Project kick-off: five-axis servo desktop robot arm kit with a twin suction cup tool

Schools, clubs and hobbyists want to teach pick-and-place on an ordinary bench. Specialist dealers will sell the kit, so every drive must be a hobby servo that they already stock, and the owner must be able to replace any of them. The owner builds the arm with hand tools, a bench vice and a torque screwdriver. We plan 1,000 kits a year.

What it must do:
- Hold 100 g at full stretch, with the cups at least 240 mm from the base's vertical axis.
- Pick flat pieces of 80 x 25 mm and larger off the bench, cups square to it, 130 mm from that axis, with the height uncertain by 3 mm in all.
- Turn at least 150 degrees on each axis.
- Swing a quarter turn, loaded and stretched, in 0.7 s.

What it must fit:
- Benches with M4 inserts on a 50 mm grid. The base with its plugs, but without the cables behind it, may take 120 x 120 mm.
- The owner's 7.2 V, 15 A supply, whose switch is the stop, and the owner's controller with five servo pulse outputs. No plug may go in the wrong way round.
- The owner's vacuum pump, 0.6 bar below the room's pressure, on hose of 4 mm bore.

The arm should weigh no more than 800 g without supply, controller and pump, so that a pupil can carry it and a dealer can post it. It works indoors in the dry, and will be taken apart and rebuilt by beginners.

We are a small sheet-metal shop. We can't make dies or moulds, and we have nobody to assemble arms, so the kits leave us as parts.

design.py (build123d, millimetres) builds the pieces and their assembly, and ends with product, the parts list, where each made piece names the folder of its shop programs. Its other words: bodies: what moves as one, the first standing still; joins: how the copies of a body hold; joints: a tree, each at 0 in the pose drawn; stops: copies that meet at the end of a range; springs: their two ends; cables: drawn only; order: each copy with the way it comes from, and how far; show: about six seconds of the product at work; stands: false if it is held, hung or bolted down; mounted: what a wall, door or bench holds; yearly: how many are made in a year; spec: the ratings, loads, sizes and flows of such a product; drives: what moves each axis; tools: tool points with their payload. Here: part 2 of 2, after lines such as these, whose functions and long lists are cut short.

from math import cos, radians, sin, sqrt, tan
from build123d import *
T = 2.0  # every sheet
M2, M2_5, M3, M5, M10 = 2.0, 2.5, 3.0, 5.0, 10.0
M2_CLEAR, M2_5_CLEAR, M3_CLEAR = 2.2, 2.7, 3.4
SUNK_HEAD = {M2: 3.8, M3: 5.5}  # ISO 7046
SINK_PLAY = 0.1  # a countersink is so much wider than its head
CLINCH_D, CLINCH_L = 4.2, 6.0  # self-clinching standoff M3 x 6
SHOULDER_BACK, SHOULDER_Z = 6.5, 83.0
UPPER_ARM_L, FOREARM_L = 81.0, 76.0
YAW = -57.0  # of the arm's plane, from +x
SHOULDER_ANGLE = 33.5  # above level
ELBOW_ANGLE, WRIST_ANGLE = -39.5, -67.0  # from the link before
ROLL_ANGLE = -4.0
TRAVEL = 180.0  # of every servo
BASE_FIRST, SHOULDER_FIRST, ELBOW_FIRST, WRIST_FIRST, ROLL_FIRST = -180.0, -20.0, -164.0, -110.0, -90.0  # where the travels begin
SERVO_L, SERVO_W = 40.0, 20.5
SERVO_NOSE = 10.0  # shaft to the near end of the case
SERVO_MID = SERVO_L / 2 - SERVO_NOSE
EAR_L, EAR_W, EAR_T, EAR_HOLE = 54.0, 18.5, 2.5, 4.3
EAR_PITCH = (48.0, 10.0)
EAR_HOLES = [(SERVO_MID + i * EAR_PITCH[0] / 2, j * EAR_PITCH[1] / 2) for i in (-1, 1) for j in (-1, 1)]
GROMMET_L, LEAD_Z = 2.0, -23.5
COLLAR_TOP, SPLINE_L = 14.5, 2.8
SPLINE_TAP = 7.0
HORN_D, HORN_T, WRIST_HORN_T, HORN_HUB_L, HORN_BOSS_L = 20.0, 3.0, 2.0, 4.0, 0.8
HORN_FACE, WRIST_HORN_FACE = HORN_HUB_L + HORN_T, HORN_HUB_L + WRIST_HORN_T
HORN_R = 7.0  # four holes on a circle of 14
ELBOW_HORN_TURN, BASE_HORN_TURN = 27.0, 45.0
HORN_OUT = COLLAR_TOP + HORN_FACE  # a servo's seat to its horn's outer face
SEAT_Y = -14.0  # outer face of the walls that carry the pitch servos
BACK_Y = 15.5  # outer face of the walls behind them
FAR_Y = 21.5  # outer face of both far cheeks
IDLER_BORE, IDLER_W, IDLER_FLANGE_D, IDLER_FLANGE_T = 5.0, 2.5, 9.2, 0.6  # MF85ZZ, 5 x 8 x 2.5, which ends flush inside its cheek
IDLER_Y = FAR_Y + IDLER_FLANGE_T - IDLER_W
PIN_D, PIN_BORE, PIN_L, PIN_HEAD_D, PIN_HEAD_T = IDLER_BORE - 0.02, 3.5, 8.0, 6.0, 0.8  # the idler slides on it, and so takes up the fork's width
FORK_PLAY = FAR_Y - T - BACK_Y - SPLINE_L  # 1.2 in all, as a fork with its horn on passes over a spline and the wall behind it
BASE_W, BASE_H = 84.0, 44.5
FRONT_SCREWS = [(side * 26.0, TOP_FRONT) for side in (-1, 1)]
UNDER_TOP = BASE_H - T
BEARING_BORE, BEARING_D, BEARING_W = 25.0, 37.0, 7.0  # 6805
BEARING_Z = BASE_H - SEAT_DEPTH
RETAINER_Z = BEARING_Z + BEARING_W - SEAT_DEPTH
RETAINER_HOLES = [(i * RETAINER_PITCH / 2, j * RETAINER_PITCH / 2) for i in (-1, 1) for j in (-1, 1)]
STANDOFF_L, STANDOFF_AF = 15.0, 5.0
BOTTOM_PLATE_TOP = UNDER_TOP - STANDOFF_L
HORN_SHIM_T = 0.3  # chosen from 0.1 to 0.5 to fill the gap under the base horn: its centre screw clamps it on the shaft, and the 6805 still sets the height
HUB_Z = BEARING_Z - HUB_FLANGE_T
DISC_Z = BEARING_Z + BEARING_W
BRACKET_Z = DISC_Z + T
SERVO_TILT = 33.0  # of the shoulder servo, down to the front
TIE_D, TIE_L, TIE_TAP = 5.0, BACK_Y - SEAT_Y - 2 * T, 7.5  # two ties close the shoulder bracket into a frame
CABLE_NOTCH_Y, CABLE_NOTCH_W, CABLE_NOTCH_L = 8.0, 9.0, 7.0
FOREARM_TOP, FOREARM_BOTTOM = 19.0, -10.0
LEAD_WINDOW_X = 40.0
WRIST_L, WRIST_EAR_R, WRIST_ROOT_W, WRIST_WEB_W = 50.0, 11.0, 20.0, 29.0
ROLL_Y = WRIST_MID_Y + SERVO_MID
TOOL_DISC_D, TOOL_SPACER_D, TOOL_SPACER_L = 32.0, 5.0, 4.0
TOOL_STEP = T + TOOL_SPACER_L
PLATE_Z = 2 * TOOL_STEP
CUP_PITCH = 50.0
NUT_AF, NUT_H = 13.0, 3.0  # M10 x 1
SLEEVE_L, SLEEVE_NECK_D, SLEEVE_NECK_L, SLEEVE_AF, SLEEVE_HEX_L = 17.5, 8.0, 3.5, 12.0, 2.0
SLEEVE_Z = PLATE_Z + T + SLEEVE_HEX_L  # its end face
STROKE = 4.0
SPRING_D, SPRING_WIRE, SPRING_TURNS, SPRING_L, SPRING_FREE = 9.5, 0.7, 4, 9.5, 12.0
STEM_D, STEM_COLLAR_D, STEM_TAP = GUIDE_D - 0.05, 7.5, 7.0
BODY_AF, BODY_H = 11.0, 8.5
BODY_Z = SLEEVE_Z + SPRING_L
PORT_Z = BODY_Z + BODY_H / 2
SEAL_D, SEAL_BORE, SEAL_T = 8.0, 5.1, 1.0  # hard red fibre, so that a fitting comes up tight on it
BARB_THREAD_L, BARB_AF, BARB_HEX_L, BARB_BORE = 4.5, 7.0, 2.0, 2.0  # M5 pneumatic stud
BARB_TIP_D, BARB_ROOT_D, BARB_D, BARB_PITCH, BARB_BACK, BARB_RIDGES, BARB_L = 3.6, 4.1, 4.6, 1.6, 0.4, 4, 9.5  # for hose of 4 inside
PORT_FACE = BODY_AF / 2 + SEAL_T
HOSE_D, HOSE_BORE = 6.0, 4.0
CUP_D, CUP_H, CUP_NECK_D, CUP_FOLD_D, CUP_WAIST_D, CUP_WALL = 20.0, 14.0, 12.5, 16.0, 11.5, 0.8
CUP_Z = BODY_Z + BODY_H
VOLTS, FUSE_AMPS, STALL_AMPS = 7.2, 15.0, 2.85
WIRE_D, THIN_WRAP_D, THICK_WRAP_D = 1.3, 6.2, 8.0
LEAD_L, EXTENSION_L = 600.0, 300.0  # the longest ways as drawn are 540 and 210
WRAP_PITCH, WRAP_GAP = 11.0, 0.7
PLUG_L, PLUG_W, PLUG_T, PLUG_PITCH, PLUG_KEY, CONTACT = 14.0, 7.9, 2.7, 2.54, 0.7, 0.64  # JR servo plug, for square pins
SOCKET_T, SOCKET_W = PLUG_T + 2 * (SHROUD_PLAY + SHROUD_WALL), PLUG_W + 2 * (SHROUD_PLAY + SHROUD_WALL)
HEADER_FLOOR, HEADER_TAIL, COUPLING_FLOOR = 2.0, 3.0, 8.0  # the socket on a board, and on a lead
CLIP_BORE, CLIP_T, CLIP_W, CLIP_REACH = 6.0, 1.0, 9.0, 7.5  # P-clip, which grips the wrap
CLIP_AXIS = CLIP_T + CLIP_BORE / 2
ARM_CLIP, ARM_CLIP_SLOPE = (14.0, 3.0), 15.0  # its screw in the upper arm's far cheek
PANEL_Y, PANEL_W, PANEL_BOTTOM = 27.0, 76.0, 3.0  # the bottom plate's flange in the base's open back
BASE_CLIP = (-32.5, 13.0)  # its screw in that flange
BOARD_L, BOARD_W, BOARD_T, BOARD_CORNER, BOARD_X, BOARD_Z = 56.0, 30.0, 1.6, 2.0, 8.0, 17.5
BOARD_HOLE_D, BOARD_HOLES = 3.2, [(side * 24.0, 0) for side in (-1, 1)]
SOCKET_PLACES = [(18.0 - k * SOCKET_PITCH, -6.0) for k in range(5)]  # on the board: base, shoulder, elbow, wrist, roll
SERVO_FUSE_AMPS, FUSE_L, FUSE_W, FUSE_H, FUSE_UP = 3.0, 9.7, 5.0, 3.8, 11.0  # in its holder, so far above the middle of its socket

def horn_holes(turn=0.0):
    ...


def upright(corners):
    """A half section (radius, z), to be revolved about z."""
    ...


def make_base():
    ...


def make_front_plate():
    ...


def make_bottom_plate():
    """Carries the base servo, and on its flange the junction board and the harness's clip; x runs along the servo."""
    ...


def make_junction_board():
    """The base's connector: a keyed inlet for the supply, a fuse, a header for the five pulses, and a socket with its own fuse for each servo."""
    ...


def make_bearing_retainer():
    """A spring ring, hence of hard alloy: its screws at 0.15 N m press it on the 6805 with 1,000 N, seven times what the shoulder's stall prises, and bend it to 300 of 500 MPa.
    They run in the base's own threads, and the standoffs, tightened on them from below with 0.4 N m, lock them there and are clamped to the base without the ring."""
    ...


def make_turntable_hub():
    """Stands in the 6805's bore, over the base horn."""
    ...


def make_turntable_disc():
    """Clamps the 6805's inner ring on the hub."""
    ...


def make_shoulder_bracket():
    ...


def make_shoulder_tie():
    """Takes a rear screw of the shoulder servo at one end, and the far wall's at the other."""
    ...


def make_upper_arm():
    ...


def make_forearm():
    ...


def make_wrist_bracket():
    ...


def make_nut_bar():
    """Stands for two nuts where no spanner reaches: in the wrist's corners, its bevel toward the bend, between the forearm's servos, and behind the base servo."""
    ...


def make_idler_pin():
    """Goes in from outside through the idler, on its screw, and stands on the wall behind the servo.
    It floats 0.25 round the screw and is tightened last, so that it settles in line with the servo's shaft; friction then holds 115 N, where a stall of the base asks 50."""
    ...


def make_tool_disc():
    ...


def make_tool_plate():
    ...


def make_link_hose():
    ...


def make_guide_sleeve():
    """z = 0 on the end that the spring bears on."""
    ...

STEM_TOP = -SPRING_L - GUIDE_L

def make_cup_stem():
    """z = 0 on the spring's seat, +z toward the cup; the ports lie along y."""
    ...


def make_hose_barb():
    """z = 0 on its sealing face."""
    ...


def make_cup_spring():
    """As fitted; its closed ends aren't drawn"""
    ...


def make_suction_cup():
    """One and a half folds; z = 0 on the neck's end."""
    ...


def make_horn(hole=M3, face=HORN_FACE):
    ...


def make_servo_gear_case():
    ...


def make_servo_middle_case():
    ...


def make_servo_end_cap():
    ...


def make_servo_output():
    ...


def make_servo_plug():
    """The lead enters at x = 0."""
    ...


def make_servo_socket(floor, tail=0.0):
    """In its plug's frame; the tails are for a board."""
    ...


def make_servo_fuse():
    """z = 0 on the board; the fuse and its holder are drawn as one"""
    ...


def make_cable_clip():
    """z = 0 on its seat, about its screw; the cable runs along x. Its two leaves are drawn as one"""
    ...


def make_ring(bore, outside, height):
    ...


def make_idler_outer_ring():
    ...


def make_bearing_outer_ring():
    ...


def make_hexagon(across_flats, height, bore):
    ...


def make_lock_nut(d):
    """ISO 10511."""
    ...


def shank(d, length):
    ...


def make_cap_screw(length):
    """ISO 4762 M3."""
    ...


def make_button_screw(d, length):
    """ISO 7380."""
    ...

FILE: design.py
def make_sunk_screw(d, length):
    """ISO 7046; z = 0 on top of its head."""
    head = SUNK_HEAD[d]
    with BuildPart() as screw:
        revolve(upright([*shank(d, length), (d / 2, (d - head) / 2), (head / 2, 0), (0, 0)]), Axis.Z)
        with BuildSketch():
            Rectangle(head / 2, d / 4)
            Rectangle(d / 4, head / 2)
        extrude(amount=-d / 3, mode=Mode.SUBTRACT)
    return screw.part


# ================================================================ where the links stand
FLIP = Rot(180, 0, 0)
TO_NEAR, TO_FAR = Rot(90, 0, 0), Rot(-90, 0, 0)  # turn a piece's z toward -y or +y
TURNTABLE = Rot(0, 0, YAW)
SHOULDER = TURNTABLE * Pos(-SHOULDER_BACK, 0, SHOULDER_Z)
UPPER_ARM = SHOULDER * Rot(0, -SHOULDER_ANGLE, 0)
ELBOW = UPPER_ARM * Pos(UPPER_ARM_L, 0, 0)
FOREARM = ELBOW * Rot(0, -ELBOW_ANGLE, 0)
WRIST = FOREARM * Pos(FOREARM_L, 0, 0) * Rot(0, -WRIST_ANGLE, 0)
ROLL = WRIST * Pos(WRIST_L, ROLL_Y, 0) * Rot(0, 90, 0) * Rot(0, 0, 180)
TOOL = ROLL * Pos(0, 0, HORN_OUT) * Rot(0, 0, ROLL_ANGLE)
SEAT = Pos(0, SEAT_Y, 0) * TO_NEAR

SERVOS = [Pos(0, 0, BOTTOM_PLATE_TOP) * Rot(0, 0, -90), SHOULDER * Rot(0, SERVO_TILT, 0) * SEAT, FOREARM * SEAT,
          FOREARM * Pos(FOREARM_L, 0, 0) * SEAT * Rot(0, 0, 180), ROLL * Rot(0, 0, 90)]
OUTPUTS = [TURNTABLE * Pos(0, 0, BOTTOM_PLATE_TOP) * Rot(0, 0, BASE_HORN_TURN), UPPER_ARM * SEAT, ELBOW * SEAT * Rot(0, 0, ELBOW_HORN_TURN),
           WRIST * SEAT, TOOL * Pos(0, 0, -HORN_OUT)]
HORNS = [output * Pos(0, 0, COLLAR_TOP + (0 if k else HORN_SHIM_T)) for k, output in enumerate(OUTPUTS)]
EARS = [place * Pos(x, y, 0) for place in SERVOS[:4] for x, y in EAR_HOLES]
TIED, NUTTED = EARS[4:6], EARS[2:4] + EARS[6:10] + EARS[12:14]
BARRED = [SERVOS[k] * Pos(SERVO_MID, 0, -T) * FLIP * Rot(0, 0, a) * Pos(0, EAR_PITCH[0] / 2, 0) for k, a in ((4, 90), (4, -90), (2, -90), (3, -90), (0, 90))]
IDLERS = [axis * TO_FAR for axis in (UPPER_ARM, ELBOW, WRIST)]
HOLDERS = [TOOL * Pos(0, side * CUP_PITCH / 2, 0) for side in (1, -1)]  # near, far
PORTS = [holder * Pos(0, 0, PORT_Z) * way for holder in HOLDERS for way in (TO_FAR, TO_NEAR)]  # pump, hose, hose, plug
CLIPS = [UPPER_ARM * Pos(ARM_CLIP[0], FAR_Y, ARM_CLIP[1]) * Rot(0, ARM_CLIP_SLOPE, 0) * TO_FAR * Rot(0, 0, 180), Pos(BASE_CLIP[0], PANEL_Y, BASE_CLIP[1]) * TO_FAR]
BOARD = Pos(BOARD_X, PANEL_Y - T + CLINCH_L, BOARD_Z) * TO_FAR * Rot(0, 0, 180)  # its parts face backward, where a hand reaches them
SOCKETS = [BOARD * Pos(x, y, BOARD_T + HEADER_FLOOR + PLUG_L) * Rot(0, 90, 0) for x, y in SOCKET_PLACES]
COUPLINGS = [Pos(x, y, SOCKET_W / 2) * Rot(0, 0, heading) * Rot(90, 0, 0) for x, y, heading in ((-69, 98, -84), (-25.5, 101.5, 133))]  # of the wrist's and the roll's extensions, on edge against the loop

if __name__ == "__main__":
    gear_case, middle_case, end_cap, output, plug = make_servo_gear_case(), make_servo_middle_case(), make_servo_end_cap(), make_servo_output(), make_servo_plug()
    horn, tool_disc, sleeve, nut, stem = make_horn(), make_tool_disc(), make_guide_sleeve(), make_hexagon(NUT_AF, NUT_H, M10), make_cup_stem()
    barb, spring, cup, idler_pin, idler_outer = make_hose_barb(), make_cup_spring(), make_suction_cup(), make_idler_pin(), make_idler_outer_ring()
    cap = {length: make_cap_screw(length) for length in (8, 10, 16)}
    button = {length: make_button_screw(M3, length) for length in (5, 6, 8, 10)}
    wrist_screw, tie_screw, tool_screw, tie, nut_bar = make_sunk_screw(M2, 4), make_sunk_screw(M3, 8), make_button_screw(M2_5, 20), make_shoulder_tie(), make_nut_bar()
    lock_nut, tool_nut, standoff = make_lock_nut(M3), make_lock_nut(M2_5), make_hexagon(STANDOFF_AF, STANDOFF_L, M3)
    idler_inner, washer, clinch = make_ring(IDLER_BORE, 5.8, IDLER_W), make_ring(3.2, 7, 0.5), make_ring(M3, CLINCH_D, CLINCH_L)
    tool_spacer, seal = make_ring(M2_5_CLEAR, TOOL_SPACER_D, TOOL_SPACER_L), make_ring(SEAL_BORE, SEAL_D, SEAL_T)
    header, coupling, clip = make_servo_socket(HEADER_FLOOR, HEADER_TAIL), make_servo_socket(COUPLING_FLOOR), make_cable_clip()
    servo_fuse = make_servo_fuse()
    assembly = Compound(children=[
        Location() * make_base(),  # Base-1
        Location() * make_front_plate(),  # Front plate-1
        *[Pos(x, y, BASE_H) * cap[10] for x, y in FRONT_SCREWS],  # Front screw
        *[Pos(x, y, UNDER_TOP - T) * FLIP * lock_nut for x, y in FRONT_SCREWS],  # Front nut
        SERVOS[0] * Pos(0, 0, -T) * make_bottom_plate(),  # Bottom plate-1
        *[Pos(x, y, BOTTOM_PLATE_TOP) * standoff for x, y in RETAINER_HOLES],  # Standoff
        *[Pos(x, y, BOTTOM_PLATE_TOP - T) * FLIP * cap[8] for x, y in RETAINER_HOLES],  # Bottom screw
        *[BOARD * Pos(x, y, -CLINCH_L) * clinch for x, y in BOARD_HOLES],  # Board standoff
        BOARD * make_junction_board(),  # Junction board-1
        *[BOARD * Pos(x, y, BOARD_T) * button[6] for x, y in BOARD_HOLES],  # Board screw
        *[place * header for place in SOCKETS],  # Servo socket
        *[BOARD * Pos(x, y + FUSE_UP, BOARD_T) * servo_fuse for x, y in SOCKET_PLACES],  # Servo fuse
        *[place * coupling for place in COUPLINGS],  # Extension socket
        *[place * clip for place in CLIPS],  # Cable clip
        *[place * Pos(0, 0, 2 * CLIP_T) * button[6] for place in CLIPS],  # Clip screw
        Pos(0, 0, BEARING_Z) * make_bearing_outer_ring(),  # Turntable bearing outer ring-1
        Pos(0, 0, BEARING_Z) * make_ring(BEARING_BORE, 28.8, BEARING_W),  # Turntable bearing inner ring-1
        Pos(0, 0, RETAINER_Z) * make_bearing_retainer(),  # Bearing retainer-1
        *[Pos(x, y, RETAINER_Z + T) * cap[16] for x, y in RETAINER_HOLES],  # Retainer screw
        TURNTABLE * Pos(0, 0, HUB_Z) * Rot(0, 0, BASE_HORN_TURN) * make_turntable_hub(),  # Turntable hub-1
        TURNTABLE * Pos(0, 0, DISC_Z) * Rot(0, 0, BASE_HORN_TURN) * make_turntable_disc(),  # Turntable disc-1
        TURNTABLE * Pos(0, 0, BRACKET_Z) * make_shoulder_bracket(),  # Shoulder bracket-1
        *[TURNTABLE * Pos(x, y, BRACKET_Z + T) * button[10] for x, y in horn_holes(BASE_HORN_TURN)],  # Turntable screw
        UPPER_ARM * make_upper_arm(),  # Upper arm-1
        FOREARM * make_forearm(),  # Forearm-1
        WRIST * make_wrist_bracket(),  # Wrist bracket-1
        *[place * gear_case for place in SERVOS],  # Servo gear case
        *[place * middle_case for place in SERVOS],  # Servo middle case
        *[place * end_cap for place in SERVOS],  # Servo end cap
        *[place * output for place in OUTPUTS],  # Servo output
        *[place * plug for place in SOCKETS + COUPLINGS],  # Servo plug
        *[place * Pos(0, 0, EAR_T) * cap[10] for place in EARS],  # Servo screw
        *[place * Pos(0, 0, -T) * FLIP * lock_nut for place in NUTTED],  # Servo nut
        *[place * Pos(0, 0, -T) * FLIP * tie for place in TIED],  # Shoulder tie
        *[place * Pos(0, 0, SEAT_Y - BACK_Y + SINK_PLAY / 2) * FLIP * tie_screw for place in TIED],  # Tie screw
        *[SERVOS[4] * Pos(x, y, EAR_T) * washer for x, y in EAR_HOLES],  # Servo washer
        *[SERVOS[4] * Pos(x, y, EAR_T + 0.5) * button[10] for x, y in EAR_HOLES],  # Roll servo screw
        *[place * nut_bar for place in BARRED],  # Nut bar
        *[place * horn for place in HORNS[:3]],  # Horn
        OUTPUTS[0] * Pos(0, 0, COLLAR_TOP) * make_ring(6, 12, HORN_SHIM_T),  # Horn shim-1
        HORNS[4] * make_horn(M2_5_CLEAR),  # Roll horn-1
        HORNS[3] * make_horn(M2, WRIST_HORN_FACE),  # Wrist horn-1
        *[HORNS[k] * Pos(0, 0, HORN_FACE + HORN_BOSS_L) * cap[10] for k in (0, 1, 2, 4)],  # Centre screw
        HORNS[3] * Pos(0, 0, WRIST_HORN_FACE + HORN_BOSS_L) * button[8],  # Wrist centre screw-1
        *[HORNS[k] * Pos(x, y, HORN_HUB_L - T) * FLIP * button[6] for k in (1, 2) for x, y in horn_holes()],  # Horn screw
        *[HORNS[3] * Pos(x, y, WRIST_HORN_FACE + T - SINK_PLAY / 2) * wrist_screw for x, y in horn_holes()],  # Wrist screw
        *[place * Pos(0, 0, BACK_Y) * idler_pin for place in IDLERS],  # Idler pin
        *[place * Pos(0, 0, IDLER_Y) * idler_outer for place in IDLERS],  # Idler bearing outer ring
        *[place * Pos(0, 0, IDLER_Y) * idler_inner for place in IDLERS],  # Idler bearing inner ring
        *[place * Pos(0, 0, BACK_Y + PIN_L) * cap[10] for place in IDLERS],  # Idler screw
        *[TOOL * Pos(0, 0, k * TOOL_STEP) * tool_disc for k in range(2)],  # Tool disc
        *[TOOL * Pos(x, y, k * TOOL_STEP + T) * tool_spacer for k in range(2) for x, y in horn_holes()],  # Tool spacer
        TOOL * Pos(0, 0, PLATE_Z) * make_tool_plate(),  # Tool plate-1
        *[TOOL * Pos(x, y, PLATE_Z + T) * tool_screw for x, y in horn_holes()],  # Tool screw
        *[TOOL * Rot(0, 0, a) * Pos(HORN_R, 0, -HORN_T) * FLIP * Rot(0, 0, 30) * tool_nut for a in range(0, 360, 90)],  # Tool lock nut
        *[place * Pos(0, 0, SLEEVE_Z) * FLIP * sleeve for place in HOLDERS],  # Guide sleeve
        *[place * Pos(0, 0, PLATE_Z - NUT_H) * nut for place in HOLDERS],  # Sleeve nut
        *[place * Pos(0, 0, SLEEVE_Z) * spring for place in HOLDERS],  # Cup spring
        *[place * Pos(0, 0, BODY_Z) * stem for place in HOLDERS],  # Cup stem
        *[place * Pos(0, 0, BODY_Z + STEM_TOP) * FLIP * button[5] for place in HOLDERS],  # Stop screw
        *[place * Pos(0, 0, BODY_AF / 2) * seal for place in PORTS],  # Sealing washer
        *[place * Pos(0, 0, PORT_FACE) * barb for place in PORTS[:3]],  # Hose barb
        PORTS[3] * Pos(0, 0, PORT_FACE) * make_button_screw(M5, 5),  # Port plug-1
        PORTS[1] * Pos(0, 0, PORT_FACE + BARB_HEX_L) * make_link_hose(),  # Link hose-1
        *[place * Pos(0, 0, CUP_Z) * cup for place in HOLDERS],  # Suction cup
    ])


# ================================================================ cables
# Supply: one rail of 7.2 V and 15 A from the user's source, whose switch is the stop and cuts all five drives. It enters the junction board at a keyed XT30 plug (J1),
#   and reaches the five sockets through a 15 A blade fuse (F1) and a 3 A fuse for each socket (F2 to F6). The drives' ratings hold at 7.2 V.
# Signals: five pulse outputs of the user's controller, 500 to 2,500 us every 20 ms, and its ground, at the board's keyed header J7. Source and controller aren't part of the kit.
# Each servo holds its own motor, driver and potentiometer, has no brake, and draws 2.85 A at most, on one lead of three 22 AWG wires (brown ground, red supply, orange pulse):
#   base servo: lead 1 to J2; shoulder: lead 2 to J3; elbow: lead 3 to J4; wrist: lead 4 and an extension to J5; roll: lead 5 and an extension to J6.
# Leads 2 to 5 leave the upper arm sideways, through the far cheek's window, so no edge closes on them. One clip holds their wrap on that cheek and one at the board: no pull reaches a servo or a socket.
#   Between the clips lies the loop, which can give up 150; base and shoulder take 105 at most. The elbow's slack and the shoulder lead's are bows under the upper arm's back; the wrist's is a loop of lead 5.
#   The extensions' couplings lie against the loop, in which leads 2 and 3 run on unbroken and take any pull.
#   What a lead has to spare lies coiled in the base, or for leads 4 and 5 folded under the forearm's top, and isn't drawn
X, Y, Z = (1, 0, 0), (0, 1, 0), (0, 0, 1)
BACK, NEAR, DOWN = (-1, 0, 0), (0, -1, 0), (0, 0, -1)
FRAMES = {"base": Location(), "turntable": TURNTABLE, "upper arm": UPPER_ARM, "forearm": FOREARM, "wrist": WRIST}


def point(frame, at=(0, 0, 0)):
    return (frame * Pos(*at)).position


def way(frame, direction):
    return (point(frame, direction) - point(frame)).normalized()


def station(body, at, heading, flat, frame=None):
    """A place on a cable's way, its heading there, and the direction in which a lead's three wires lie side by side."""
    frame = frame or FRAMES[body]
    heading, flat = way(frame, heading), way(frame, flat)
    return body, point(frame, at), heading, (flat - heading * flat.dot(heading)).normalized()


def layer(stations, k):
    """The same way for the lead that lies k wires off the bundle's middle."""
    return [(body, at + heading.cross(flat) * k * WIRE_D, heading, flat) for body, at, heading, flat in stations]


def cable(stations, d, finish, aside=0.0):
    return {"d": d, "finish": finish, "through": [[body, list(at + flat * aside), list(heading)] for body, at, heading, flat in stations]}


def wires(stations):
    """A lead's three wires, which keep their order back from its plug."""
    for n in range(len(stations) - 2, -1, -1):
        if stations[n][3].dot(stations[n + 1][3]) < 0:
            stations[n] = (*stations[n][:3], -stations[n][3])
    return [cable(stations, WIRE_D, colour + " plastic", side * WIRE_D) for side, colour in ((-1, "#4a2616"), (0, "#d02a18"), (1, "#f58a1f"))]


def lead(k, body, stations, plug):
    return wires([station(body, (-SERVO_NOSE - GROMMET_L, 0, LEAD_Z), BACK, Y, SERVOS[k]), *stations, station("base", (0, 0, 0), X, Y, plug)])


def extension(k, coupling, stations):
    return wires([station("base", (PLUG_L + COUPLING_FLOOR, 0, 0), X, Y, coupling), *stations, station("base", (0, 0, 0), X, Y, SOCKETS[k])])


def through_clip(k, body, flat=Y):
    return [station(body, (x, CLIP_REACH, CLIP_AXIS), X, flat, CLIPS[k]) for x in (-CLIP_W / 2, CLIP_W / 2)]


def to_socket(k, stations):
    """Lead k in its layer of the bundle, and from the base's clip past the board's edge and in an arch to its socket."""
    beside, mouth = BOARD_X - BOARD_L / 2 + 1.5 - k * WIRE_D, point(SOCKETS[k])
    return [*layer(stations, LAYERS[k]), station("base", (beside, 37.5, 6), Y, Z), station("base", (beside, mouth.Y, mouth.Z), Y, Z),
            station("base", ((beside + mouth.X) / 2, mouth.Y + 5 + k * WIRE_D, mouth.Z), X, Z)]


def turn_of_wrap(start, end, d):
    return cable([(body, at + heading * side * WRAP_GAP / 2, heading, flat) for side, (body, at, heading, flat) in ((1, start), (-1, end))], d, "black plastic")


LAYERS = {1: 1.5, 2: 0.5, 3: -0.5, 4: -1.5}
CHANNEL_Z = (SERVO_W / 2 + FOREARM_TOP - T) / 2
OVER_ELBOW = [station("forearm", (-10.5, -5.5, CHANNEL_Z), (-1, 0.5, 0), Y), station("forearm", (-16.5, 3, 12), (-0.6, 1, -0.4), X)]
UNDER_NOTCH = [station("upper arm", (63, CABLE_NOTCH_Y, 11.5), (-1, -0.3, -0.4), Z)]
# 55 longer than the straight way; folding the elbow takes 38
ELBOW_BOW = [station("upper arm", (56, -6, 11), NEAR, Z), station("upper arm", (49.5, -25, 11), BACK, Z), station("upper arm", (44, -8, 10), (0.1, 1, -0.1), Z)]
# 35 longer than the straight way; lowering the shoulder takes 18
SHOULDER_BOW = [station("turntable", (-19.5, 1, LEAD_Z + 7), (0, 0.6, 1), Y, SERVOS[1]), station("upper arm", (3, -6, 19), (1, -0.2, 0), Y), station("upper arm", (31, -23, 14), X, Z),
                station("upper arm", (40, -8, 11), (0.3, 1, -0.2), Z)]
OUT_OF_ARM = [station("upper arm", (46, 10, 6.5), (-0.1, 1, -0.1), Z), station("upper arm", (42, FAR_Y - T / 2, 5.7), (-0.75, 1, 0), Z), station("upper arm", (30, 27, 6.8), (-1, 0, 0.2), Z),
              *through_clip(0, "upper arm")]
BEHIND_BASE = [station("turntable", (-42, 38, 66), (-1, -0.3, -1), Z), station("turntable", (-51, 29, 54), (-0.3, -1, -0.7), X), station("base", (-17, 53, 38), (-0.7, 0, -1), Y),
               station("base", (-19, 62, 16), (0.2, 0.8, -1), Y)]
TABLE_Z = THICK_WRAP_D / 2 + 0.2
ON_TABLE = Spline(*[(x, y, TABLE_Z) for x, y in ((-13, 80), (-15, 92), (-26, 111), (-46, 127.5), (-64.5, 122), (-74, 98), (-71, 73), (-62, 57), (-51.5, 43))], tangents=(Y, (0.6, -0.8, 0)))
TURNS = round(ON_TABLE.length / WRAP_PITCH)
LOOP = [station("base", ON_TABLE @ (k / TURNS), ON_TABLE % (k / TURNS), Z) for k in range(TURNS + 1)] + through_clip(1, "base", NEAR)
BUNDLE = OUT_OF_ARM + BEHIND_BASE
FROM_ELBOW = UNDER_NOTCH + ELBOW_BOW + BUNDLE
LEADS = [
    *lead(0, "base", [station("base", (-3, 23, 1), (-0.3, 1, 0), X), station("base", (-10, 50, 1), Y, X), station("base", (-10, 55, 6.3), Z, X)], SOCKETS[0]),
    *lead(1, "turntable", SHOULDER_BOW + to_socket(1, BUNDLE + LOOP), SOCKETS[1]),
    *lead(2, "forearm", to_socket(2, FROM_ELBOW + LOOP), SOCKETS[2]),
    *lead(3, "forearm", [station("forearm", (95, 3, 0), NEAR, Z), station("forearm", (93.5, -4.5, 7), (-0.4, -0.5, 1), (-1, 0.3, 0)), station("forearm", (81, -10.5, CHANNEL_Z), BACK, Z),
                         station("forearm", (2, -10.5, CHANNEL_Z), BACK, Z), *layer(OVER_ELBOW + FROM_ELBOW + LOOP[:9], LAYERS[3])], COUPLINGS[0]),
    *extension(3, COUPLINGS[0], to_socket(3, LOOP[13:])),
    *lead(4, "wrist", [station("wrist", (22, 18.7, 0), BACK, Z), station("wrist", (12, 17.5, -6), (-0.3, 0, -1), X), station("forearm", (64, 17.5, -24), (-1, 0, -0.5), Z),
                       station("forearm", (51.5, 17.5, -17), (0, 0, 1), X), station("forearm", (46, 17.5, -1), (-1, -0.1, 0.3), Z), station("forearm", (LEAD_WINDOW_X, 11, 0), NEAR, Z), station("forearm", (38, 4, 7), Z, Y),
                       station("forearm", (29, 3, CHANNEL_Z), (-1, -0.1, 0), Y), station("forearm", (0, -2.5, CHANNEL_Z), BACK, Y), *layer(OVER_ELBOW + FROM_ELBOW + LOOP[:2], LAYERS[4])], COUPLINGS[1]),
    *extension(4, COUPLINGS[1], to_socket(4, LOOP[6:])),
]
# spiral wrap, a short length over the elbow and a long one from the window to the board; drawn as plain sleeves, on the table one for each turn
WRAP = [cable(OVER_ELBOW + UNDER_NOTCH, THIN_WRAP_D, "black plastic"), cable(OUT_OF_ARM + BEHIND_BASE[:1], THIN_WRAP_D, "black plastic"),
        cable(BEHIND_BASE + LOOP[:1], THICK_WRAP_D, "black plastic"),
        *[turn_of_wrap(LOOP[k], LOOP[k + 1], THICK_WRAP_D if k < 3 else THIN_WRAP_D) for k in range(TURNS)], cable(LOOP[TURNS:], THIN_WRAP_D, "black plastic")]


# ================================================================ product
def copies(name, first, last=None):
    return [f"{name}-{k}" for k in range(first, (last or first) + 1)]


def case(k):
    return [f"Servo {part}-{k}" for part in ("gear case", "middle case", "end cap")]


def idler_axle(k):
    return [f"Idler {part}-{k}" for part in ("pin", "bearing inner ring", "screw")]


def put(names, frame, direction, travel=30):
    return {"put": names if isinstance(names, list) else [names], "from": list(way(frame, direction)), "travel": travel}


def hooked(names, frame, *moves):
    return {"put": names if isinstance(names, list) else [names], "path": [list(point(frame, move) - point(frame)) for move in moves]}


def servo_steps(k, side, *fittings):
    """The servo, then (copies, the side that they come from) for each of its fittings."""
    return [put([*case(k), f"Servo output-{k}"], SERVOS[k - 1], side, 45), *[put(names, SERVOS[k - 1], start, 30) for names, start in fittings]]


def idler_step(k):
    """Pressed into the bare cheek, which lies on an anvil."""
    return put([f"Idler bearing outer ring-{k}", f"Idler bearing inner ring-{k}"], IDLERS[k - 1], Z, 15)


def pin_steps(k):
    return [{"group": f"pin {k}", "steps": [{"put": [f"Idler screw-{k}"]}, put(f"Idler pin-{k}", IDLERS[k - 1], DOWN, 12)]}, put(f"@pin {k}", IDLERS[k - 1], Z, 15)]


def clip_steps(k):
    return [put(f"{name}-{k}", CLIPS[k - 1], Z, 15) for name in ("Cable clip", "Clip screw")]


def holder_group(k, fittings):
    steps = [{"put": [f"{name}-{k}" for name in ("Guide sleeve", "Cup spring", "Cup stem", "Stop screw")]}]
    for port, fitting in zip((2 * k - 1, 2 * k), fittings):
        steps += [put(f"Sealing washer-{port}", PORTS[port - 1], Z, 10), put(fitting, PORTS[port - 1], Z, 12)]
    return {"group": f"holder {k}", "steps": steps + [put(f"Suction cup-{k}", TOOL, Z, 15)]}


def made(folder, material, finish, **more):
    return {"folder": folder, "material": material, "finish": finish, **more}


def sheet(folder):
    return made(folder, "aluminium 5052-H32", "aluminium")


def thread(male, d, pitch, start, end):
    return {"male": male, "d": d, "pitch": pitch, "from": list(start), "to": list(end)}


def screw(name):
    return {"bought": name, "finish": "blackened steel"}


def sunk_screw(d, pitch, length):
    return {**screw(f"countersunk screw ISO 7046 M{d:g}x{length}, thread lock"), "material": "steel", "threads": [thread(True, d, pitch, (0, 0, -0.6 * d), (0, 0, -length))]}


def disc_horn(holes, finish, d=None, pitch=None, face=HORN_FACE):
    return {"bought": f"25T servo disc horn 20, {holes} on a circle of 14", "material": "aluminium 6061-T6", "finish": finish,
            "threads": [thread(False, d, pitch, (x, y, face), (x, y, HORN_HUB_L)) for x, y in horn_holes() if d]}


def plated(name, *threads):
    return {"bought": name, "material": "brass", "finish": "nickel", "threads": list(threads)}


def hinge(name, on, moves, frame, axis, first, now):
    return {"name": name, "type": "hinge", "on": on, "moves": moves, "at": list(point(frame)), "axis": list(way(frame, axis)), "range": [first - now, first + TRAVEL - now]}


SERVO = f"digital standard servo 25.5 kg cm, 180 deg, 4.8 to 7.2 V, {STALL_AMPS:g} A stalled, metal gears, two ball bearings, potentiometer, 25T, lead {LEAD_L:g}"
IDLER = "flanged ball bearing MF85ZZ 5 x 8 x 2.5"
HOLDER = f"sprung suction cup holder M10 x 1, stroke {STROKE:g}, two side ports M5, spring {SPRING_WIRE:g} x {SPRING_D:g} x {SPRING_FREE:g} free, 1.2 N/mm"
AXES = ("base", "shoulder", "elbow", "wrist", "roll")
SHIFT = SPLINE_L + FORK_PLAY / 2  # sideways, off a spline
FROM_BELOW = (0, 7, 0), (0, 0, -30)  # a nut's way into the forearm
LIPS = TOOL * Pos(0, 0, CUP_Z + CUP_H)
# the tool plumb, 115 from the base axis
RAISED = {"shoulder": 21.8, "elbow": -8.3, "wrist": -30.5}
TOUCHING = {"shoulder": 18.1, "elbow": -32.6, "wrist": -2.5, "cups": 0}
PRESSED = {"shoulder": 17.3, "elbow": -33.7, "wrist": -0.6, "cups": 3}

product = {
    "name": "Five-axis servo desktop robot arm with suction cups",
    "yearly": 1000,
    "pieces": {
        "Base": sheet("base"),
        "Front plate": sheet("front_plate"),
        "Bottom plate": sheet("bottom_plate"),
        "Bearing retainer": made("bearing_retainer", "aluminium 7075-T6", "aluminium"),
        "Turntable hub": made("turntable_hub", "aluminium 6061-T6", "aluminium"),
        "Turntable disc": sheet("turntable_disc"),
        "Shoulder bracket": sheet("shoulder_bracket"),
        "Shoulder tie": made("shoulder_tie", "aluminium 6061-T6", "aluminium", threads=[thread(False, M3, 0.5, (0, 0, z), (0, 0, abs(z - TIE_TAP))) for z in (0, TIE_L)]),
        "Upper arm": sheet("upper_arm"),
        "Forearm": sheet("forearm"),
        "Wrist bracket": sheet("wrist_bracket"),
        "Nut bar": made("nut_bar", "aluminium 6061-T6", "aluminium"),
        "Idler pin": made("idler_pin", "brass C360", "brass"),
        "Tool disc": sheet("tool_disc"),
        "Tool plate": sheet("tool_plate"),
        "Link hose": made("link_hose", "silicone", "#d5e2f2 plastic", tube=HOSE_D, flexible=True),
        "Junction board": made("junction_board", "FR4", "black plastic"),
        # the horns come with the servos
        "Horn": disc_horn("four holes M3", "aluminium", M3, 0.5),
        "Wrist horn": disc_horn("four holes M2", "aluminium", M2, 0.4, WRIST_HORN_FACE),
        "Roll horn": disc_horn("four plain holes 2.7", "black anodised aluminium"),
        # one bought holder, in its four parts
        "Guide sleeve": plated(HOLDER, thread(True, M10, 1, (0, 0, SLEEVE_HEX_L), (0, 0, SLEEVE_L - SLEEVE_NECK_L))),
        "Cup spring": {"bought": HOLDER, "material": "stainless spring steel 301", "finish": "stainless steel"},
        "Cup stem": plated(HOLDER, thread(False, M5, 0.8, (0, -BODY_AF / 2, BODY_H / 2), (0, BODY_AF / 2, BODY_H / 2)),
                           thread(False, M3, 0.5, (0, 0, STEM_TOP), (0, 0, STEM_TOP + STEM_TAP))),
        "Stop screw": {**screw(HOLDER), "material": "steel", "threads": [thread(True, M3, 0.5, (0, 0, 0), (0, 0, -5))]},
        "Sleeve nut": plated("panel nut M10 x 1, 13 across flats, 3 high", thread(False, M10, 1, (0, 0, 0), (0, 0, NUT_H))),
        "Hose barb": plated("hose barb M5 for hose of 4 inside, thread sealant", thread(True, M5, 0.8, (0, 0, 0), (0, 0, -BARB_THREAD_L))),  # 0.8 N m
        "Suction cup": {"bought": "bellows suction cup 20, one and a half folds, silicone", "material": "silicone", "finish": "#d5e2f2 plastic"},
        # one bought servo of 62 g, in the three parts of its case and its output; its inside isn't drawn, and its mass is shared out among them
        "Servo gear case": {"bought": SERVO, "finish": "black plastic", "grams": 18},
        "Servo middle case": {"bought": SERVO, "finish": "#b3141f paint", "grams": 36},  # aluminium, anodised red
        "Servo end cap": {"bought": SERVO, "finish": "black plastic", "grams": 6},
        "Servo output": {"bought": SERVO, "finish": "steel", "material": "steel", "grams": 2,
                         "threads": [thread(False, M3, 0.5, (0, 0, COLLAR_TOP + SPLINE_L), (0, 0, COLLAR_TOP + SPLINE_L - SPLINE_TAP))]},
        "Servo plug": {"bought": "JR servo plug, 3 pins at 2.54, keyed, 3 A", "finish": "black plastic", "grams": 0.5},
        "Servo socket": {"bought": "shrouded header for a JR servo plug, 3 pins at 2.54, keyed, 3 A", "finish": "black plastic", "grams": 0.4},
        "Servo fuse": {"bought": f"fast fuse {SERVO_FUSE_AMPS:g} A in a surface-mount holder {FUSE_L:g} x {FUSE_W:g} x {FUSE_H:g}", "finish": "black plastic", "grams": 0.3},
        "Extension socket": {"bought": f"socket of a servo extension lead {EXTENSION_L:g}, 3 pins at 2.54, keyed, 3 A", "finish": "black plastic", "grams": 0.7},
        "Cable clip": {"bought": "nylon P-clip 6 x 9 for M3", "finish": "black plastic", "material": "PA6"},
        "Turntable bearing outer ring": {"bought": "BEARING 6805"},
        "Turntable bearing inner ring": {"bought": "BEARING 6805"},
        "Idler bearing outer ring": {"bought": IDLER, "finish": "steel", "material": "steel", "grams": 0.3},
        "Idler bearing inner ring": {"bought": IDLER, "finish": "steel", "material": "steel", "grams": 0.1},
        "Standoff": {"bought": "brass hexagon standoff M3 x 15, tapped through", "finish": "brass", "material": "brass",
                     "threads": [thread(False, M3, 0.5, (0, 0, 0), (0, 0, STANDOFF_L))]},
        "Board standoff": {"bought": "STANDOFF M3x6"},
        "Horn shim": {"bought": f"shim ring DIN 988 6 x 12 x {HORN_SHIM_T:g}", "finish": "steel", "material": "steel"},
        "Tool spacer": {"bought": "aluminium spacer 2.7 x 5 x 4", "finish": "aluminium", "material": "aluminium"},
        "Sealing washer": {"bought": "sealing washer 5 x 8 x 1, vulcanised fibre", "finish": "#e8402e plastic", "material": "vulcanised fibre", "grams": 0.04},
        "Front screw": screw("ISO4762 M3x10"),
        "Servo screw": screw("ISO4762 M3x10, nylon patch"),  # 0.3 N m, on plastic ears
        "Bottom screw": screw("ISO4762 M3x8, thread lock"),
        "Idler screw": screw("ISO4762 M3x10, thread lock"),  # 0.35 N m: 580 N, half of what the sheet's four threads bear
        "Centre screw": screw("ISO4762 M3x10, thread lock"),

        "Retainer screw": screw("ISO4762 M3x16, thread lock"),  # 0.15 N m on the spring ring, then jammed by its standoff
        "Horn screw": screw("ISO7380 M3x6, thread lock"),
        "Roll servo screw": screw("ISO7380 M3x10, nylon patch"),  # 0.3 N m, on plastic ears
        "Board screw": screw("ISO7380 M3x6, nylon patch"),
        "Clip screw": screw("ISO7380 M3x6, nylon patch"),  # 0.3 N m
        "Wrist centre screw": screw("ISO7380 M3x8, thread lock"),
        "Turntable screw": screw("ISO7380 M3x10, thread lock"),
        "Tool screw": screw("ISO7380 M2.5x20"),
        "Port plug": {"bought": "ISO7380 M5x5, thread sealant"},  # 0.8 N m
        "Wrist screw": sunk_screw(M2, 0.4, 4),
        "Tie screw": sunk_screw(M3, 0.5, 8),
        "Front nut": {"bought": "ISO10511 M3"},
        "Servo nut": {"bought": "ISO10511 M3"},
        "Servo washer": {"bought": "ISO7089 M3"},
        "Tool lock nut": {"bought": "ISO10511 M2.5"},  # its corners clear the horn's hub; an open spanner holds it while the screw is turned
    },
    "bodies": {
        "base": ["Base-1"],
        "turntable": ["Shoulder bracket-1", "Turntable hub-1", "Turntable disc-1", "Turntable bearing inner ring-1", *copies("Turntable screw", 1, 4), "Servo output-1", "Horn-1",
                      "Horn shim-1", "Centre screw-1", *case(2), *copies("Servo screw", 5, 8), *copies("Servo nut", 3, 4), *copies("Shoulder tie", 1, 2), *copies("Tie screw", 1, 2), *idler_axle(1)],
        "upper arm": ["Upper arm-1", *copies("Servo output", 2, 3), *copies("Horn", 2, 3), *copies("Centre screw", 2, 3), *copies("Horn screw", 1, 8),
                      *copies("Idler bearing outer ring", 1, 2), "Cable clip-1", "Clip screw-1"],
        "forearm": ["Forearm-1", *case(3), *case(4), *copies("Servo screw", 9, 16), *copies("Servo nut", 5, 8), *copies("Nut bar", 3, 4), *idler_axle(2), *idler_axle(3)],
        "wrist": ["Wrist bracket-1", "Servo output-4", "Wrist horn-1", "Wrist centre screw-1", *copies("Wrist screw", 1, 4), "Idler bearing outer ring-3", *case(5),
                  *copies("Servo washer", 1, 4), *copies("Roll servo screw", 1, 4), *copies("Nut bar", 1, 2)],
        "tool": ["Tool plate-1", "Servo output-5", "Roll horn-1", "Centre screw-4", *copies("Tool disc", 1, 2), *copies("Tool spacer", 1, 8), *copies("Tool screw", 1, 4),
                 *copies("Tool lock nut", 1, 4), *copies("Guide sleeve", 1, 2), *copies("Sleeve nut", 1, 2), *copies("Cup spring", 1, 2)],
        "cups": [*copies("Cup stem", 1, 2), *copies("Stop screw", 1, 2), *copies("Sealing washer", 1, 4), *copies("Hose barb", 1, 3), "Port plug-1", "Link hose-1",
                 *copies("Suction cup", 1, 2)],
    },
    "joins": [
        ["Turntable bearing inner ring-1", "Turntable hub-1", "press"],  # and clamped between the hub's flange and the disc
        # whatever the fit turns out, the flange and the pin's head keep each idler in its cheek
        *[[f"Idler bearing outer ring-{k}", cheek, "press"] for k, cheek in ((1, "Upper arm-1"), (2, "Upper arm-1"), (3, "Wrist bracket-1"))],
        # clinched: the head sinks flush into the flange's inner face, and isn't drawn
        *[[standoff, "Bottom plate-1", "press"] for standoff in copies("Board standoff", 1, 2)],
        *[[socket, "Junction board-1", "solder"] for socket in copies("Servo socket", 1, 5)],
        *[[fuse, "Junction board-1", "solder"] for fuse in copies("Servo fuse", 1, 5)],
        # the plugs' sprung contacts grip the sockets' pins
        *[[plug, socket, "press"] for plug, socket in zip(copies("Servo plug", 1, 7), copies("Servo socket", 1, 5) + copies("Extension socket", 1, 2))],
        # silicone, stretched over the barbs' ridges and the stems' beads
        *[["Link hose-1", barb, "press"] for barb in copies("Hose barb", 2, 3)],
        *[[f"Suction cup-{k}", f"Cup stem-{k}", "press"] for k in (1, 2)],
    ],
    "joints": [
        hinge("base", "base", "turntable", Pos(0, 0, BEARING_Z + BEARING_W / 2), Z, BASE_FIRST, YAW),
        hinge("shoulder", "turntable", "upper arm", UPPER_ARM, NEAR, SHOULDER_FIRST, SHOULDER_ANGLE),
        hinge("elbow", "upper arm", "forearm", FOREARM, NEAR, ELBOW_FIRST, ELBOW_ANGLE),
        hinge("wrist", "forearm", "wrist", WRIST, NEAR, WRIST_FIRST, WRIST_ANGLE),
        hinge("roll", "wrist", "tool", TOOL, Z, ROLL_FIRST, ROLL_ANGLE),
        {"name": "cups", "type": "slide", "on": "tool", "moves": "cups", "at": list(point(HOLDERS[0], (0, 0, SLEEVE_Z))), "axis": list(way(TOOL, DOWN)), "range": [0, STROKE]},
    ],
    "stops": [{"joint": "cups", "at": 0, "between": ["Stop screw-1", "Guide sleeve-1"]}, {"joint": "cups", "at": STROKE, "between": ["Cup stem-1", "Guide sleeve-1"]}],
    "springs": [{"copy": f"Cup spring-{k + 1}", "from": ["tool", list(point(holder, (0, 0, SLEEVE_Z)))], "to": ["cups", list(point(holder, (0, 0, BODY_Z)))]}
                for k, holder in enumerate(HOLDERS)],
    # at 7.2 V a servo stalls at 2.5 N m, holds about a third of that for long, and runs free at 324 to 414 deg/s; without power the arm may sink
    "drives": [{"joint": name, "by": [f"Servo gear case-{k + 1}", f"Servo output-{k + 1}"], "rated": 0.85, "peak": 2.5, "speed": 370, "brake": False} for k, name in enumerate(AXES)],
    "tools": [{"on": "Suction cup-1", "at": list(point(LIPS, (0, CUP_PITCH / 2, 0))), "payload_kg": 0.1}],
    "cables": LEADS + WRAP,
    "order": [
        {"put": ["Base-1"]},
        put("Front plate-1", Location(), DOWN, 45),
        put(copies("Front screw", 1, 2), Location(), Z),
        put(copies("Front nut", 1, 2), Location(), DOWN, 45),
        {"group": "bearing", "steps": [{"put": ["Turntable hub-1"]}, put(["Turntable bearing inner ring-1", "Turntable bearing outer ring-1"], Location(), Z)]},
        put("@bearing", Location(), Z),
        put("Bearing retainer-1", Location(), Z),
        put(copies("Retainer screw", 1, 4), Location(), Z),
        put(copies("Standoff", 1, 4), Location(), DOWN, 45),
        put("Horn-1", Location(), DOWN, 55),
        put("Turntable disc-1", Location(), Z),
        put("Shoulder bracket-1", Location(), Z),
        put(copies("Turntable screw", 1, 4), Location(), Z, 60),
        {"group": "base drive", "steps": [
            {"put": ["Bottom plate-1"]}, put(copies("Board standoff", 1, 2), BOARD, DOWN, 10),
            *servo_steps(1, Z, ("Nut bar-5", Y), (copies("Servo screw", 1, 4), Z), (copies("Servo nut", 1, 2), DOWN), ("Horn shim-1", Z))]},
        put("@base drive", Location(), DOWN, 55),
        put("Centre screw-1", Location(), Z, 60),
        put(copies("Bottom screw", 1, 4), Location(), DOWN, 40),
        *servo_steps(2, Y, (copies("Shoulder tie", 1, 2), BACK), (copies("Servo screw", 5, 8), Z), (copies("Servo nut", 3, 4), DOWN), (copies("Tie screw", 1, 2), DOWN)),
        {"group": "upper arm", "steps": [{"put": ["Upper arm-1"]}, idler_step(1), idler_step(2), put(copies("Horn", 2, 3), UPPER_ARM, NEAR, 15), put(copies("Horn screw", 1, 8), UPPER_ARM, Y, 12)]},
        hooked("@upper arm", UPPER_ARM, (0, -SHIFT, 0), (0, 0, 70)),
        put("Centre screw-2", UPPER_ARM, NEAR, 15),
        *pin_steps(1),
        {"group": "forearm", "steps": [
            {"put": ["Forearm-1"]},
            *servo_steps(3, NEAR, ("Nut bar-3", NEAR), (copies("Servo screw", 9, 12), Z)), hooked(copies("Servo nut", 5, 6), FOREARM, *FROM_BELOW),
            *servo_steps(4, Y, ("Nut bar-4", Y), (copies("Servo screw", 13, 16), Z)), hooked(copies("Servo nut", 7, 8), FOREARM, *FROM_BELOW)]},
        hooked("@forearm", UPPER_ARM, (0, SHIFT, 0), (60, 0, -20)),
        put("Centre screw-3", UPPER_ARM, NEAR, 15),
        *pin_steps(2),
        put("Wrist horn-1", WRIST, NEAR, 15),
        {"group": "wrist", "steps": [{"put": ["Wrist bracket-1"]}, idler_step(3), *servo_steps(5, Z, (copies("Nut bar", 1, 2), Y), (copies("Servo washer", 1, 4), Z), (copies("Roll servo screw", 1, 4), Z))]},
        hooked("@wrist", WRIST, (0, -1, 0), (45, 0, 0)),
        put(copies("Wrist screw", 1, 4), WRIST, NEAR, 10),
        put("Wrist centre screw-1", WRIST, NEAR, 15),
        *pin_steps(3),
        holder_group(1, ("Hose barb-1", "Hose barb-2")),
        holder_group(2, ("Hose barb-3", "Port plug-1")),
        {"group": "tool", "steps": [
            {"put": ["Roll horn-1"]},
            *[put(names, TOOL, Z, 25) for names in ("Tool disc-1", copies("Tool spacer", 1, 4), "Tool disc-2", copies("Tool spacer", 5, 8), "Tool plate-1", copies("Tool screw", 1, 4))],
            put(copies("Tool lock nut", 1, 4), TOOL, DOWN, 10),
            put("@holder 1", TOOL, Z),
            put("@holder 2", TOOL, Z),
            put(copies("Sleeve nut", 1, 2), TOOL, DOWN, 25)]},
        put("@tool", TOOL, Z, 15),
        put("Centre screw-4", TOOL, Z, 50),
        put("Link hose-1", TOOL, Z, 25),  # bowed, and pushed onto one barb after the other
        {"group": "board", "steps": [{"put": ["Junction board-1"]}, put(copies("Servo socket", 1, 5), BOARD, Z, 15), put(copies("Servo fuse", 1, 5), BOARD, Z, 15)]},
        put("@board", BOARD, Z),
        put(copies("Board screw", 1, 2), BOARD, Z),
        # the leads are laid as each joint is built; last they are wrapped, clipped and plugged in
        *clip_steps(1),
        *clip_steps(2),
        put(copies("Extension socket", 1, 2), Location(), Z),
        *[put(f"Servo plug-{k + 6}", coupling, BACK, 12) for k, coupling in enumerate(COUPLINGS)],
        put(copies("Servo plug", 1, 5), BOARD, Z, 15),
    ],
    "show": [
        {"move": {"base": 30, **RAISED}, "seconds": 0.8},
        {"move": TOUCHING, "seconds": 0.5},
        {"move": PRESSED, "seconds": 0.3},
        {"move": TOUCHING, "seconds": 0.2},
        {"move": RAISED, "seconds": 0.5},
        {"move": {"base": -75, "roll": 90}, "seconds": 1.2},
        {"move": TOUCHING, "seconds": 0.6},
        {"move": RAISED, "seconds": 0.5},
        {"move": {"base": -25, "shoulder": 50, "elbow": -20, "wrist": 45, "roll": 0}, "seconds": 0.9},
        {"move": {"base": 0, "shoulder": 0, "elbow": 0, "wrist": 0}, "seconds": 1},
    ],
    "stands": False,
    "mounted": ["Base-1"],  # by four M4 screws of the user's, through the feet
    "spec": {
        "grams": 660,
        "volts": VOLTS,
        # 0.6 bar under the room's pressure, from the user's pump and release valve; the two cups share one passage, so the work must cover both
        "flows": [{"of": "air", "bar": 0.6, "in": list(point(LIPS, (0, side * CUP_PITCH / 2, -0.6))), "out": list(point(PORTS[0], (0, 0, PORT_FACE + BARB_L - 1))), "bore": 1.8}
                  for side in (1, -1)],
    },
}
